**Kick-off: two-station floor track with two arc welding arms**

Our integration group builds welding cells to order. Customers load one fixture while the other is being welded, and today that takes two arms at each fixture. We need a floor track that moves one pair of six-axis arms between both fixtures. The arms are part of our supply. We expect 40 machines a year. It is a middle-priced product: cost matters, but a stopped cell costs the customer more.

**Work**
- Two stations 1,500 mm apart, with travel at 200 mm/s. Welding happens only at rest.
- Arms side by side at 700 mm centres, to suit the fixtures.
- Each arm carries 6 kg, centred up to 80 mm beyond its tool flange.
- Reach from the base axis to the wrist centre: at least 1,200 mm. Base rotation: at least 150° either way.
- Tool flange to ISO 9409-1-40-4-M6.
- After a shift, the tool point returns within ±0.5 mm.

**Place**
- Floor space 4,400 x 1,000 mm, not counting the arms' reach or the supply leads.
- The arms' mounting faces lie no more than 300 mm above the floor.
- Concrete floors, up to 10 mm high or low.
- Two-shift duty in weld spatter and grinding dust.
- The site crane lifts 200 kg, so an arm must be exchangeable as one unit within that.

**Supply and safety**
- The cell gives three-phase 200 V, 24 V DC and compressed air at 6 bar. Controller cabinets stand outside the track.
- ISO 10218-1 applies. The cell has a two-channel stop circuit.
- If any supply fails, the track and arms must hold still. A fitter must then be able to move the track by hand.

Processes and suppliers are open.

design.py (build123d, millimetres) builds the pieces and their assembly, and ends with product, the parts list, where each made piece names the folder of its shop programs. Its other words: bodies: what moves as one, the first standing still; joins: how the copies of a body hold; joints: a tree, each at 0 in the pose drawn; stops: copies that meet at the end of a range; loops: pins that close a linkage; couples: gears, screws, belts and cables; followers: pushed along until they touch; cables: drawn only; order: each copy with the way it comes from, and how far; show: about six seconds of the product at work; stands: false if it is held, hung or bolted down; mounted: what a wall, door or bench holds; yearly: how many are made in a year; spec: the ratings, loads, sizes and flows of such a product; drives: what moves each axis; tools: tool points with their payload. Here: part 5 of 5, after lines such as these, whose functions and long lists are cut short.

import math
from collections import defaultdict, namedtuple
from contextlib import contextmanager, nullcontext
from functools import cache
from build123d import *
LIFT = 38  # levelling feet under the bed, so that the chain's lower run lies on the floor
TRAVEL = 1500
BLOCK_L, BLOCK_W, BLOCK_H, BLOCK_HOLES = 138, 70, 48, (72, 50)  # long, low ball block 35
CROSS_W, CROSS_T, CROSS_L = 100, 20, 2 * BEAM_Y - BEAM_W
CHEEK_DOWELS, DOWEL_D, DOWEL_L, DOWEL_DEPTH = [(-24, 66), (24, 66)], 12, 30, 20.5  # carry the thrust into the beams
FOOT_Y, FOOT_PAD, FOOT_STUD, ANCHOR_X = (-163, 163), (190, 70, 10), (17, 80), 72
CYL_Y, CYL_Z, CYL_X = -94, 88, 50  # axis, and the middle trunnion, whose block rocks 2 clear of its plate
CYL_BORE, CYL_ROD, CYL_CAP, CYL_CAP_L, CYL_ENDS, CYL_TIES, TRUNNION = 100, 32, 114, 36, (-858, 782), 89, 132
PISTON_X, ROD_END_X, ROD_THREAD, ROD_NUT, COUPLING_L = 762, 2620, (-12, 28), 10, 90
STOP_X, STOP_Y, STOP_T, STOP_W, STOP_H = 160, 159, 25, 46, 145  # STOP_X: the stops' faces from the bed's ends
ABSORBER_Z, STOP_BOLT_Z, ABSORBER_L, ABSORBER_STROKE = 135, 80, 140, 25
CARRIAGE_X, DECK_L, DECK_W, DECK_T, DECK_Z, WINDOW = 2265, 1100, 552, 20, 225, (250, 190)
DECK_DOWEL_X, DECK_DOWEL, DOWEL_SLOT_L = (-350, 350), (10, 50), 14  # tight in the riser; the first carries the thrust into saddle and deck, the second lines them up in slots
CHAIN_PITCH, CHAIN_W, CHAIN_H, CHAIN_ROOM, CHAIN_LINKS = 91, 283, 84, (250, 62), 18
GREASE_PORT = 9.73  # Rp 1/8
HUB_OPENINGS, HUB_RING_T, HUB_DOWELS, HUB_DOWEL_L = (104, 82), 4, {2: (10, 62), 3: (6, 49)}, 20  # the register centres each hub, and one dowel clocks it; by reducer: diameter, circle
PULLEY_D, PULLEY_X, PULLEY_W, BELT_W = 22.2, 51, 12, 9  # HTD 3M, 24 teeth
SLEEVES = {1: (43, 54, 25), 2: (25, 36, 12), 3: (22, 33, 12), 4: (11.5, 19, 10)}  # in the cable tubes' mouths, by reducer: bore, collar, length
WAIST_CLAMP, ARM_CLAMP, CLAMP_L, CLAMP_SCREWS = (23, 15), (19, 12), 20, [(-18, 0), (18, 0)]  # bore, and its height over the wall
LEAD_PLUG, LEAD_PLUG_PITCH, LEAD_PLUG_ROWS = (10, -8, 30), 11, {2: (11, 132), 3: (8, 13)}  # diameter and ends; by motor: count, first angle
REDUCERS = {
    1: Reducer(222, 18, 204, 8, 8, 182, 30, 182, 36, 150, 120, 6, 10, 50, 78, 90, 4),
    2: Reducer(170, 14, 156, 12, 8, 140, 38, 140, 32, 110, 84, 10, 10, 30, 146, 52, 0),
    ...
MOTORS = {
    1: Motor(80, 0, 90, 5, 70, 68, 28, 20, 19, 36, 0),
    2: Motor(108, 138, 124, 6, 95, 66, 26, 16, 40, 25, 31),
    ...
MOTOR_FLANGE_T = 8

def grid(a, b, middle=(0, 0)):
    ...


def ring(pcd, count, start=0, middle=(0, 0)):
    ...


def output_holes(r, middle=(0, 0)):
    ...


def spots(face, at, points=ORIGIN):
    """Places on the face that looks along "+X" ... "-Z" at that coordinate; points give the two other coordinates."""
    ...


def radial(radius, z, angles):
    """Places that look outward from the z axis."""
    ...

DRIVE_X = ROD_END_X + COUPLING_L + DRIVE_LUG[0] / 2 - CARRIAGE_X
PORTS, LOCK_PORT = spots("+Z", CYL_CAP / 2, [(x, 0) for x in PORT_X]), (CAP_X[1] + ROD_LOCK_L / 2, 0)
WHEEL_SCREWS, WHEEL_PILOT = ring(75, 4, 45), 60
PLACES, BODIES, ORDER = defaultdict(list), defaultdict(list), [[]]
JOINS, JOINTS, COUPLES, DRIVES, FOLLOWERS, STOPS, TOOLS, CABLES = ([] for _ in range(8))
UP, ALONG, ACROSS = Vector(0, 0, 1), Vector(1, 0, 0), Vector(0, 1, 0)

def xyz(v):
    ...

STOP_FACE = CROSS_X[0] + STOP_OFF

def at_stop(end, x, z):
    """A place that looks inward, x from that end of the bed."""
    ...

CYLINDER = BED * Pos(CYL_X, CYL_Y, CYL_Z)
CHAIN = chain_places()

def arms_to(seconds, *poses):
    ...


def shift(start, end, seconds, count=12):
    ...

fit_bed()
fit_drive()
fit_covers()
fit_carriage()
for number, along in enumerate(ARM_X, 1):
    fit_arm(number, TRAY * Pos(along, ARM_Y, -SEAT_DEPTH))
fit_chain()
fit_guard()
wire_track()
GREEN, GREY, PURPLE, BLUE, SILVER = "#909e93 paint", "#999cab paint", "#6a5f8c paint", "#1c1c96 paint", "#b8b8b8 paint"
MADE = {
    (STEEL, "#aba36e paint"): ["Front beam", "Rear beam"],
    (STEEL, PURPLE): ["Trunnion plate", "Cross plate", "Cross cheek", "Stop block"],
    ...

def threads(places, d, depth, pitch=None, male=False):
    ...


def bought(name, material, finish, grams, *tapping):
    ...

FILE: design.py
LOCKED_THREADS = {  # they take a lock nut beside them
    "Cross plate": {"threads": threads(spots("+Z", CROSS_T, [(0, y) for y in FOOT_Y]), 20, CROSS_T)},
    "Stop block": {"threads": threads(spots("+Z", STOP_T, [(0, ABSORBER_Z - CROSS_T)]), 33, STOP_T, 1.5) + threads(spots("+Z", STOP_T, [(0, STOP_BOLT_Z - CROSS_T)]), 16, STOP_T)},
}
GUIDE = "profile rail and carriage 35, long and low, 3000 long, 60.2 kN"
AIR_CYLINDER = "air cylinder 100 x 1600, heavy rod 32, tie rods, middle trunnion, cushioned, magnetic piston, 4712 N at 6 bar, with spring-applied rod lock 6 kN"
ABSORBER = "hydraulic shock absorber M33 x 1.5, stroke 25, 190 J, spring return"
LIMIT_SWITCH = "roller lever limit switch 24 V 2 A, spring return"
ENERGY_CHAIN = "closed cable chain, pitch 91, 250 x 62 inside, R150"
P_CLIP = "P-clip 5 mm, band 12 wide, rubber-lined steel, M5"
CONNECTOR = "heavy duty connector 10 B, 42 poles and earth, keyed, two locking levers, 250 V 10 A"
BOUGHT = {
    "Rail": bought(GUIDE, "bearing steel", "ground steel", 18900),
    "Ball block": bought(GUIDE, "bearing steel", "ground steel", 1520, threads(spots("+Z", BLOCK_H, grid(*BLOCK_HOLES)), 8, 12)),
    "Levelling foot": bought("levelling foot M20 with hexagon socket, captive in an anchor plate, for 10 kN of pull", "steel", "zinc steel", 1200, threads(spots("-Z", FOOT_STUD[0]), 20, FOOT_STUD[1] - FOOT_STUD[0], male=True)),
    "Cylinder body": bought(AIR_CYLINDER, "aluminium", GREEN, 19500, threads(PORTS, 20.96, 12, 1.814)),
    "Cylinder rod": bought(AIR_CYLINDER, "chromed steel C45", "chrome", 12600, threads(spots("-X", ROD_END_X - PISTON_X + ROD_THREAD[0]), 20, ROD_THREAD[1] - ROD_THREAD[0], 1.5, True)),
    "Rod nut": {"bought": "ISO4035 M20x1.5"},
    "Trunnion pedestal": bought("trunnion pedestal for a 100 bore cylinder", "cast iron", GREEN, 850),
    "Floating joint": bought("floating joint M20 x 1.5", "steel", "blackened steel", 1100, threads(spots("-Z", 0), 20, 32, 1.5), threads(spots("-Z", COUPLING_L), 20, 44, 1.5, True)),
    "Throttle": bought("meter-out throttle elbow G1/2, push-in 12", "brass", "nickel", 110, threads(spots("+Z", 0), 20.96, 10, 1.814, True)),
    "Piston sensor": bought("magnetic piston sensor 24 V with tie rod clip", "PA6", "black plastic", 25),
    "Valve set": bought("solenoid valve terminal G3/8, 24 V 5 x 2 W: soft start, two monitored dump valves, 5/3 valve with pressurised centre, 3/2 valve with hand button, "
                        "exhaust throttles, two pressure switches, push-in fittings 12 and 8", "aluminium", "anodised aluminium", 1600),
    "Terminal box": bought("terminal box 24 V, 4 keyed M8 sockets", "PBT", "grey plastic", 250),
    "Grease distributor": bought("grease distributor, 3 outlets, with nipple", "brass", "brass", 180),
    "Absorber body": bought(ABSORBER, "steel", "nickel", 620, threads(spots("-Z", 2), 33, ABSORBER_L - 2, 1.5, True)),
    "Absorber plunger": bought(ABSORBER, "steel", "chrome", 90),
    "Absorber nut": bought("ring nut M33 x 1.5", "steel", "nickel", 35, threads(spots("-Z", 0), 33, 8, 1.5)),
    "Stop bolt": {"bought": "ISO4017 M16x100"},
    "Limit switch": bought(LIMIT_SWITCH, "zinc", GREEN, 250),
    "Switch lever": bought(LIMIT_SWITCH, "steel", "zinc steel", 30),
    "Slot nut": bought("slot nut M5", "steel", "zinc steel", 20, threads(spots("+Z", 2), 5, 8)),
    "Chain link": bought(ENERGY_CHAIN, "PA6-GF30", "#5c5076 plastic", 480),
    "Chain fixed end": bought(ENERGY_CHAIN, "PA6-GF30", "#5c5076 plastic", 800),
    "Chain moving end": bought(ENERGY_CHAIN, "PA6-GF30", "#5c5076 plastic", 700),
    "Strain relief": bought("clip-in cable clamp for a chain end, 250 wide, ten lines", "PA6-GF30", "#5c5076 plastic", 120),
    "Earth lug": bought("ring terminal M5 with toothed lock washer", "copper", "nickel", 3),
    "P-clip band": bought(P_CLIP, "zinc steel", "zinc steel", 4.2),
    "P-clip liner": bought(P_CLIP, "rubber", "black rubber", 0.6) | {"flexible": True},
    "Socket housing": bought(CONNECTOR, "aluminium", GREEN, 190),
    "Plug hood": bought(CONNECTOR, "aluminium", GREEN, 260),
    "Gas inlet": bought("bulkhead gas coupling M16", "brass", "blackened steel", 40, threads(spots("+Z", 0), 16, 14, male=True)),
    "Lifting eye": bought("eye bolt DIN580 M10", "steel", "zinc steel", 110, threads(spots("+Z", 0), 10, 17, male=True)),
    "Wire feeder": bought("four-roll wire feeder with gas valve, 24 V 65 W", "aluminium", GREEN, 3500),
    "Waist seal": bought("shaft seal 50 x 72 x 8", "rubber NBR", "black rubber", 28),
    "Forearm seal": bought("shaft seal 62 x 78 x 7", "rubber NBR", "black rubber", 26),
    "Grease plug": bought("screw plug DIN908 M26x1.5, steel, hexagon socket 12", "steel", GREEN, 76, threads(spots("+Z", -2), 26, 14, male=True)),
    "Plug ring": bought("flat sealing ring DIN 7603 26 x 31 x 2, copper, for M26", "copper", "copper", 4),
    **{f"J{k} harness sleeve": bought(f"slit cable sleeve {REDUCERS[k].tube - 2} with collar", "rubber NBR", "black rubber", grams) for k, grams in zip(SLEEVES, (14, 4, 3, 1))},
    **{piece: bought(f"split block clamp {bore} with rubber lining, two M5", "aluminium", "aluminium", grams, threads(spots("-Z", 0, CLAMP_SCREWS), 5, 2 * high))
       for piece, (bore, high), grams in (("Waist clamp", WAIST_CLAMP, 50), ("Arm clamp", ARM_CLAMP, 42))},
    **{f"J{k} lead plugs": bought(f"{count} keyed in-line couplings 10 mm for leads and gas hose, 250 V, on a cable tie", "PA6", "black plastic", 8 * count) for k, (count, _) in LEAD_PLUG_ROWS.items()},
    "Wrist plugs": bought("4 keyed in-line couplings 10 mm for leads, 250 V, in a rubber disc", "rubber NBR", "black rubber", 45),
    "Grommet": bought("push-in grommet for a hole of 11 and a lead of 5", "rubber NBR", "#999cab rubber", 3),
    "Buffer": bought("stop buffer 15 x 6, polyurethane on a steel plate with stud M5", "TPU", "black rubber", 5, threads(spots("+Z", 0), 5, 10, male=True)),
    "Grease nipple": bought("grease nipple R1/8, DIN 71412 A, straight", "steel", "zinc steel", 6, threads(spots("+Z", 0), GREASE_PORT, 5.5, male=True)),
    "Outlet plug": bought("taper screw plug DIN906 R1/8, steel", "steel", "zinc steel", 4, threads(spots("+Z", 0), GREASE_PORT, 8, male=True)),
    "Key": bought("parallel key DIN6885 A 2 x 2 x 10, steel C45", "steel C45", "bright steel", 0.3),
    "Pulley": bought("timing pulley HTD 3M, 24 teeth, 9 mm belt, bore 8 with keyway, without hub", "aluminium", "aluminium", 12, threads(radial(PULLEY_D / 2, PULLEY_W / 2, [0]), 3, 7.1)),
    "Bevel gear": bought("mitre gear module 1, 20 teeth, bore 8 with keyway, hardened", "steel", "blackened steel", 14, threads(radial(8, 16, [0]), 3, 4)),
    "J5 belt": bought("timing belt HTD 3M, 9 wide, 252 long", "rubber CR", "black rubber", 6),
    "J6 belt": bought("timing belt HTD 3M, 9 wide, 336 long", "rubber CR", "black rubber", 8),
    "Dowel": {"bought": f"ISO2338 {DOWEL_D}x{DOWEL_L}"},
    "Deck dowel": {"bought": "ISO2338 {}x{}".format(*DECK_DOWEL)},
    **{f"J{k} dowel": {"bought": f"ISO2338 {d}x{HUB_DOWEL_L}"} for k, (d, _) in HUB_DOWELS.items()},
    "Flange pin": {"bought": "ISO2338 4x12"},
}
for size, sold, grams in ((688, "BEARING 688", 2), (698, "BEARING 698", 3), (61806, "thin section bearing 30 x 42 x 7, radial", 13), (61812, "thin section bearing 60 x 78 x 10, radial", 52)):
    BOUGHT |= {f"Bearing {size} {part} ring": bought(sold, "bearing steel", "ground steel", grams) for part in ("outer", "inner")}
for k, sold, grams in ((1, "cycloidal reducer, hollow, 32.5 to 1, 490 N m, with main bearings and seal", 14600), (2, "cycloidal reducer, hollow 170, 119 to 1, 420 N m, with main bearings and seal", 8000),
                       (3, "cycloidal reducer, hollow 134, 119 to 1, 245 N m, with main bearings and seal", 3900), (4, "strain wave reducer, hollow unit 17 with motor flange, 100 to 1, 24 N m", 1000),
                       (5, "strain wave reducer, short unit 17 with keyed input shaft, 100 to 1, 24 N m", 620), (6, "strain wave reducer, unit 17 with keyed input shaft, 50 to 1, 11 N m", 750)):
    r, shaft_grams = REDUCERS[k], (1200, 240, 135, 45, 7, 11)[k - 1]
    BOUGHT[f"J{k} reducer case"] = bought(sold, "alloy steel", GREEN if k == 6 else "blackened steel", 0.65 * grams - shaft_grams,
                                          *([] if r.stub else [threads(spots("-Z", -r.depth, ring(MOTORS[k].pcd, 4, 45)), MOTORS[k].m, 14)]))
    BOUGHT[f"J{k} reducer output"] = bought(sold, "bearing steel", "bright steel", 0.35 * grams, threads(spots("+Z", r.out, output_holes(r)), r.om, 2.5 * r.om))
    BOUGHT[f"J{k} reducer input"] = bought(sold, "alloy steel", "bright steel", shaft_grams, *([threads(spots("-Z", -r.depth - r.stub, WHEEL_SCREWS), 6, 14)] if k == 1 else []))
for k, sold, grams in ((1, "750 W 2.4 N m, keyed shaft", 3100), (2, "1 kW 4.8 N m, to 4000 rpm, hollow shaft", 6000), (3, "750 W 2.4 N m, hollow shaft", 3100),
                       (4, "100 W 0.32 N m, to 6500 rpm, hollow shaft", 750), (5, "100 W 0.32 N m, to 6500 rpm, keyed shaft", 650)):
    for part, share, finish in (("stator", 0.55, "black paint"), ("rotor", 0.22, "bright steel"), ("brake", 0.19, "zinc steel"), ("encoder", 0.04, "red plastic")):
        BOUGHT[f"{f'J{k}' if k < 5 else 'Wrist'} motor {part}"] = bought(f"AC servo motor 200 V {sold}, thermal protector, 24 V brake, {'safety-rated ' * (k < 4)}absolute encoder", "steel", finish, share * grams,
                                                                       *([threads(spots("+Z", 0, ring(MOTORS[k].pcd, 4, 45)), 3, MOTOR_FLANGE_T)] if (k, part) == (5, "stator") else []))
# Cap screws are class 12.9 and sunk screws 10.9. On the carriage, the stops and the arms, all screws in metal but the earth screws take thread lock.
STANDARDS = {"Screw": "ISO4762", "Earth screw": "ISO4762", "Sunk screw": "ISO10642", "Set screw": "ISO4026", "Tapping screw": "TAPPING", "Nut": "ISO4032", "Lock nut": "ISO10511",
             "Thin nut": "ISO4035", "Washer": "ISO7089"}
BOUGHT |= {piece: {"bought": f"{STANDARDS[kind]} {size}"} for piece in PLACES for kind, _, size in [piece.rpartition(" ")] if kind in STANDARDS}

SEAM_START = [(14, -48, 18, 25, 45, 70), (-14, -48, 18, -25, 45, -70)]
SEAM_END = [(-10, -30, -8, -25, 55, -70), (10, -30, -8, 25, 55, 70)]
FOLDED = [(0, 0, 0, 0, 0, 0)] * 2

product = {
    "name": "Air-driven robot floor track with two welding arms",
    "yearly": 40,
    "pieces": {**{piece: {"folder": piece.lower().replace(" ", "_"), "material": material, "finish": finish, **LOCKED_THREADS.get(piece, {})}
                  for (material, finish), pieces in MADE.items() for piece in pieces}, **BOUGHT},
    "bodies": BODIES,
    "joins": JOINS,  # welds are MAG fillets; the faces round the waist's and the hand's gears also take flange sealant
    "joints": JOINTS,
    "loops": [{"between": [f"chain link {CHAIN_LINKS}", "carriage"], "at": xyz(CHAIN[-1].position), "axis": xyz(ACROSS)}],
    "stops": STOPS,
    "couples": COUPLES,
    "followers": FOLLOWERS,
    "drives": DRIVES,
    "tools": TOOLS,
    # Each arm has a controller cabinet of its own (3 x 200 V, 15 A) with six servo amplifiers, brake outputs and a safety board.
    #   The amplifiers of J1 to J3 pass their encoders' safe positions on to the board, which opens both channels of the stop circuit at the arm's side limits.
    #   Motor rails, 200 V: J1 and J3 4 A (12 peak), J2 5.5 A (16 peak), J4 to J6 1.1 A (3.3 peak). Brakes: 24 V, 2.5 A in all. Feeder: 24 V, 3 A.
    #     Black 16 mm cable through the chain to the left plug; from there one orange lead to each motor and its brake, and a grey one to the feeder.
    #     It takes 39 of the 42 poles: 18 for J1 to J3, 9 for J4 to J6, 8 for the brakes with two shared returns, 4 for the feeder and its gas valve.
    #     The leads part under both caps and behind the wrist; the J4 and wrist motors have flying leads to there. Plug shells go on after the crimped leads are threaded.
    #   Encoder rail, 5 V, 0.6 A, and a screened pair from each encoder to its amplifier, which also reports the thermal protector: black 12 mm cable to the right plug,
    #     a green trunk to the battery board, and one green lead from it to each encoder. The board fuses the rail; its 3.6 V cell, behind a resistor and a diode, keeps the turn counts.
    #   Shielding gas: a blue hose through the chain to the base's coupling, and on to the feeder's valve. Torch, wire, welding lead and gas bottle come with the welding set.
    # The cell's PLC runs the track, 24 V, 1 A, by two grey cables: one to the valve set (five coils, two spool monitors, two pressure switches),
    #   one to the terminal box (two limit switches, two piston sensors).
    # Air, filtered and set to 6 bar in the cell: two dump valves, soft start, 5/3 valve, two blue hoses, port throttles, cylinder. The 5/3 valve's centre fills
    #   both chambers, and the rod lock opens only when both pressure switches report, so no stroke starts against an empty chamber. The exhaust throttles set
    #   the speed; the port throttles, set a little wider, limit it if a hose bursts. The lock also holds the carriage at each station.
    # Earth: a green-yellow wire to a screw of its own on each arm's base and in each upper arm, and one to the bed; the motors' leads earth the other links.
    # Each amplifier has a breaker and an overload trip.
    # The cell's two-channel stop button cuts the amplifiers' contactors, the brakes' and the coils' supply: the brakes and the rod lock close, and both chambers vent.
    #   The lock's valve is fed ahead of the dump valves: while its button is held, the empty cylinder lets the carriage be pushed by hand.
    #   If the air fails, or one fitter works the ratchet puller alone, the lock's hose is moved from its push-in fitting to the hand pump that comes with the track.
    "cables": CABLES,
    "order": ORDER[0],
    "show": [arms_to(0.8, *SEAM_START), arms_to(0.9, *SEAM_END), arms_to(0.6, *FOLDED), *shift(0, TRAVEL, 1.8),
             arms_to(0.8, *SEAM_START), arms_to(0.9, *SEAM_END), arms_to(0.6, *FOLDED), *shift(TRAVEL, 0, 1.8)],
    "stands": False,
    "mounted": [f"Levelling foot-{k + 1}" for k in range(len(PLACES["Levelling foot"]))] + ["Chain fixed end-1"],
    "spec": {
        "grams": 940000,  # an estimate: two arms of 161 kg, a carriage of 170 kg and 450 kg of fixed parts
        "work": [{"drive": "track", "by": "fluid", "out": "track", "travel": TRAVEL, "newtons": 600, "rated": 4200}],
        "loads": [{"on": "Drive lug-1", "newtons": 4700, "way": xyz(ALONG), "at": [CARRIAGE_X + DRIVE_X, CYL_Y, LIFT + CYL_Z]},
                  {"on": "Stop block-2", "newtons": 6700, "way": xyz(ALONG), "at": xyz(at_stop(1, STOP_FACE, ABSORBER_Z)[0].position)}],
        "flows": [{"of": "air", "bar": 6, "bore": 6, "in": xyz((CYLINDER * port * Pos(0, s * 10, 17)).position), "out": xyz((CYLINDER * Pos(end - s * 10, 0, CYL_BORE / 3)).position)}
                  for s, port, end in zip((-1, 1), PORTS, CYL_ENDS)],
    },
}
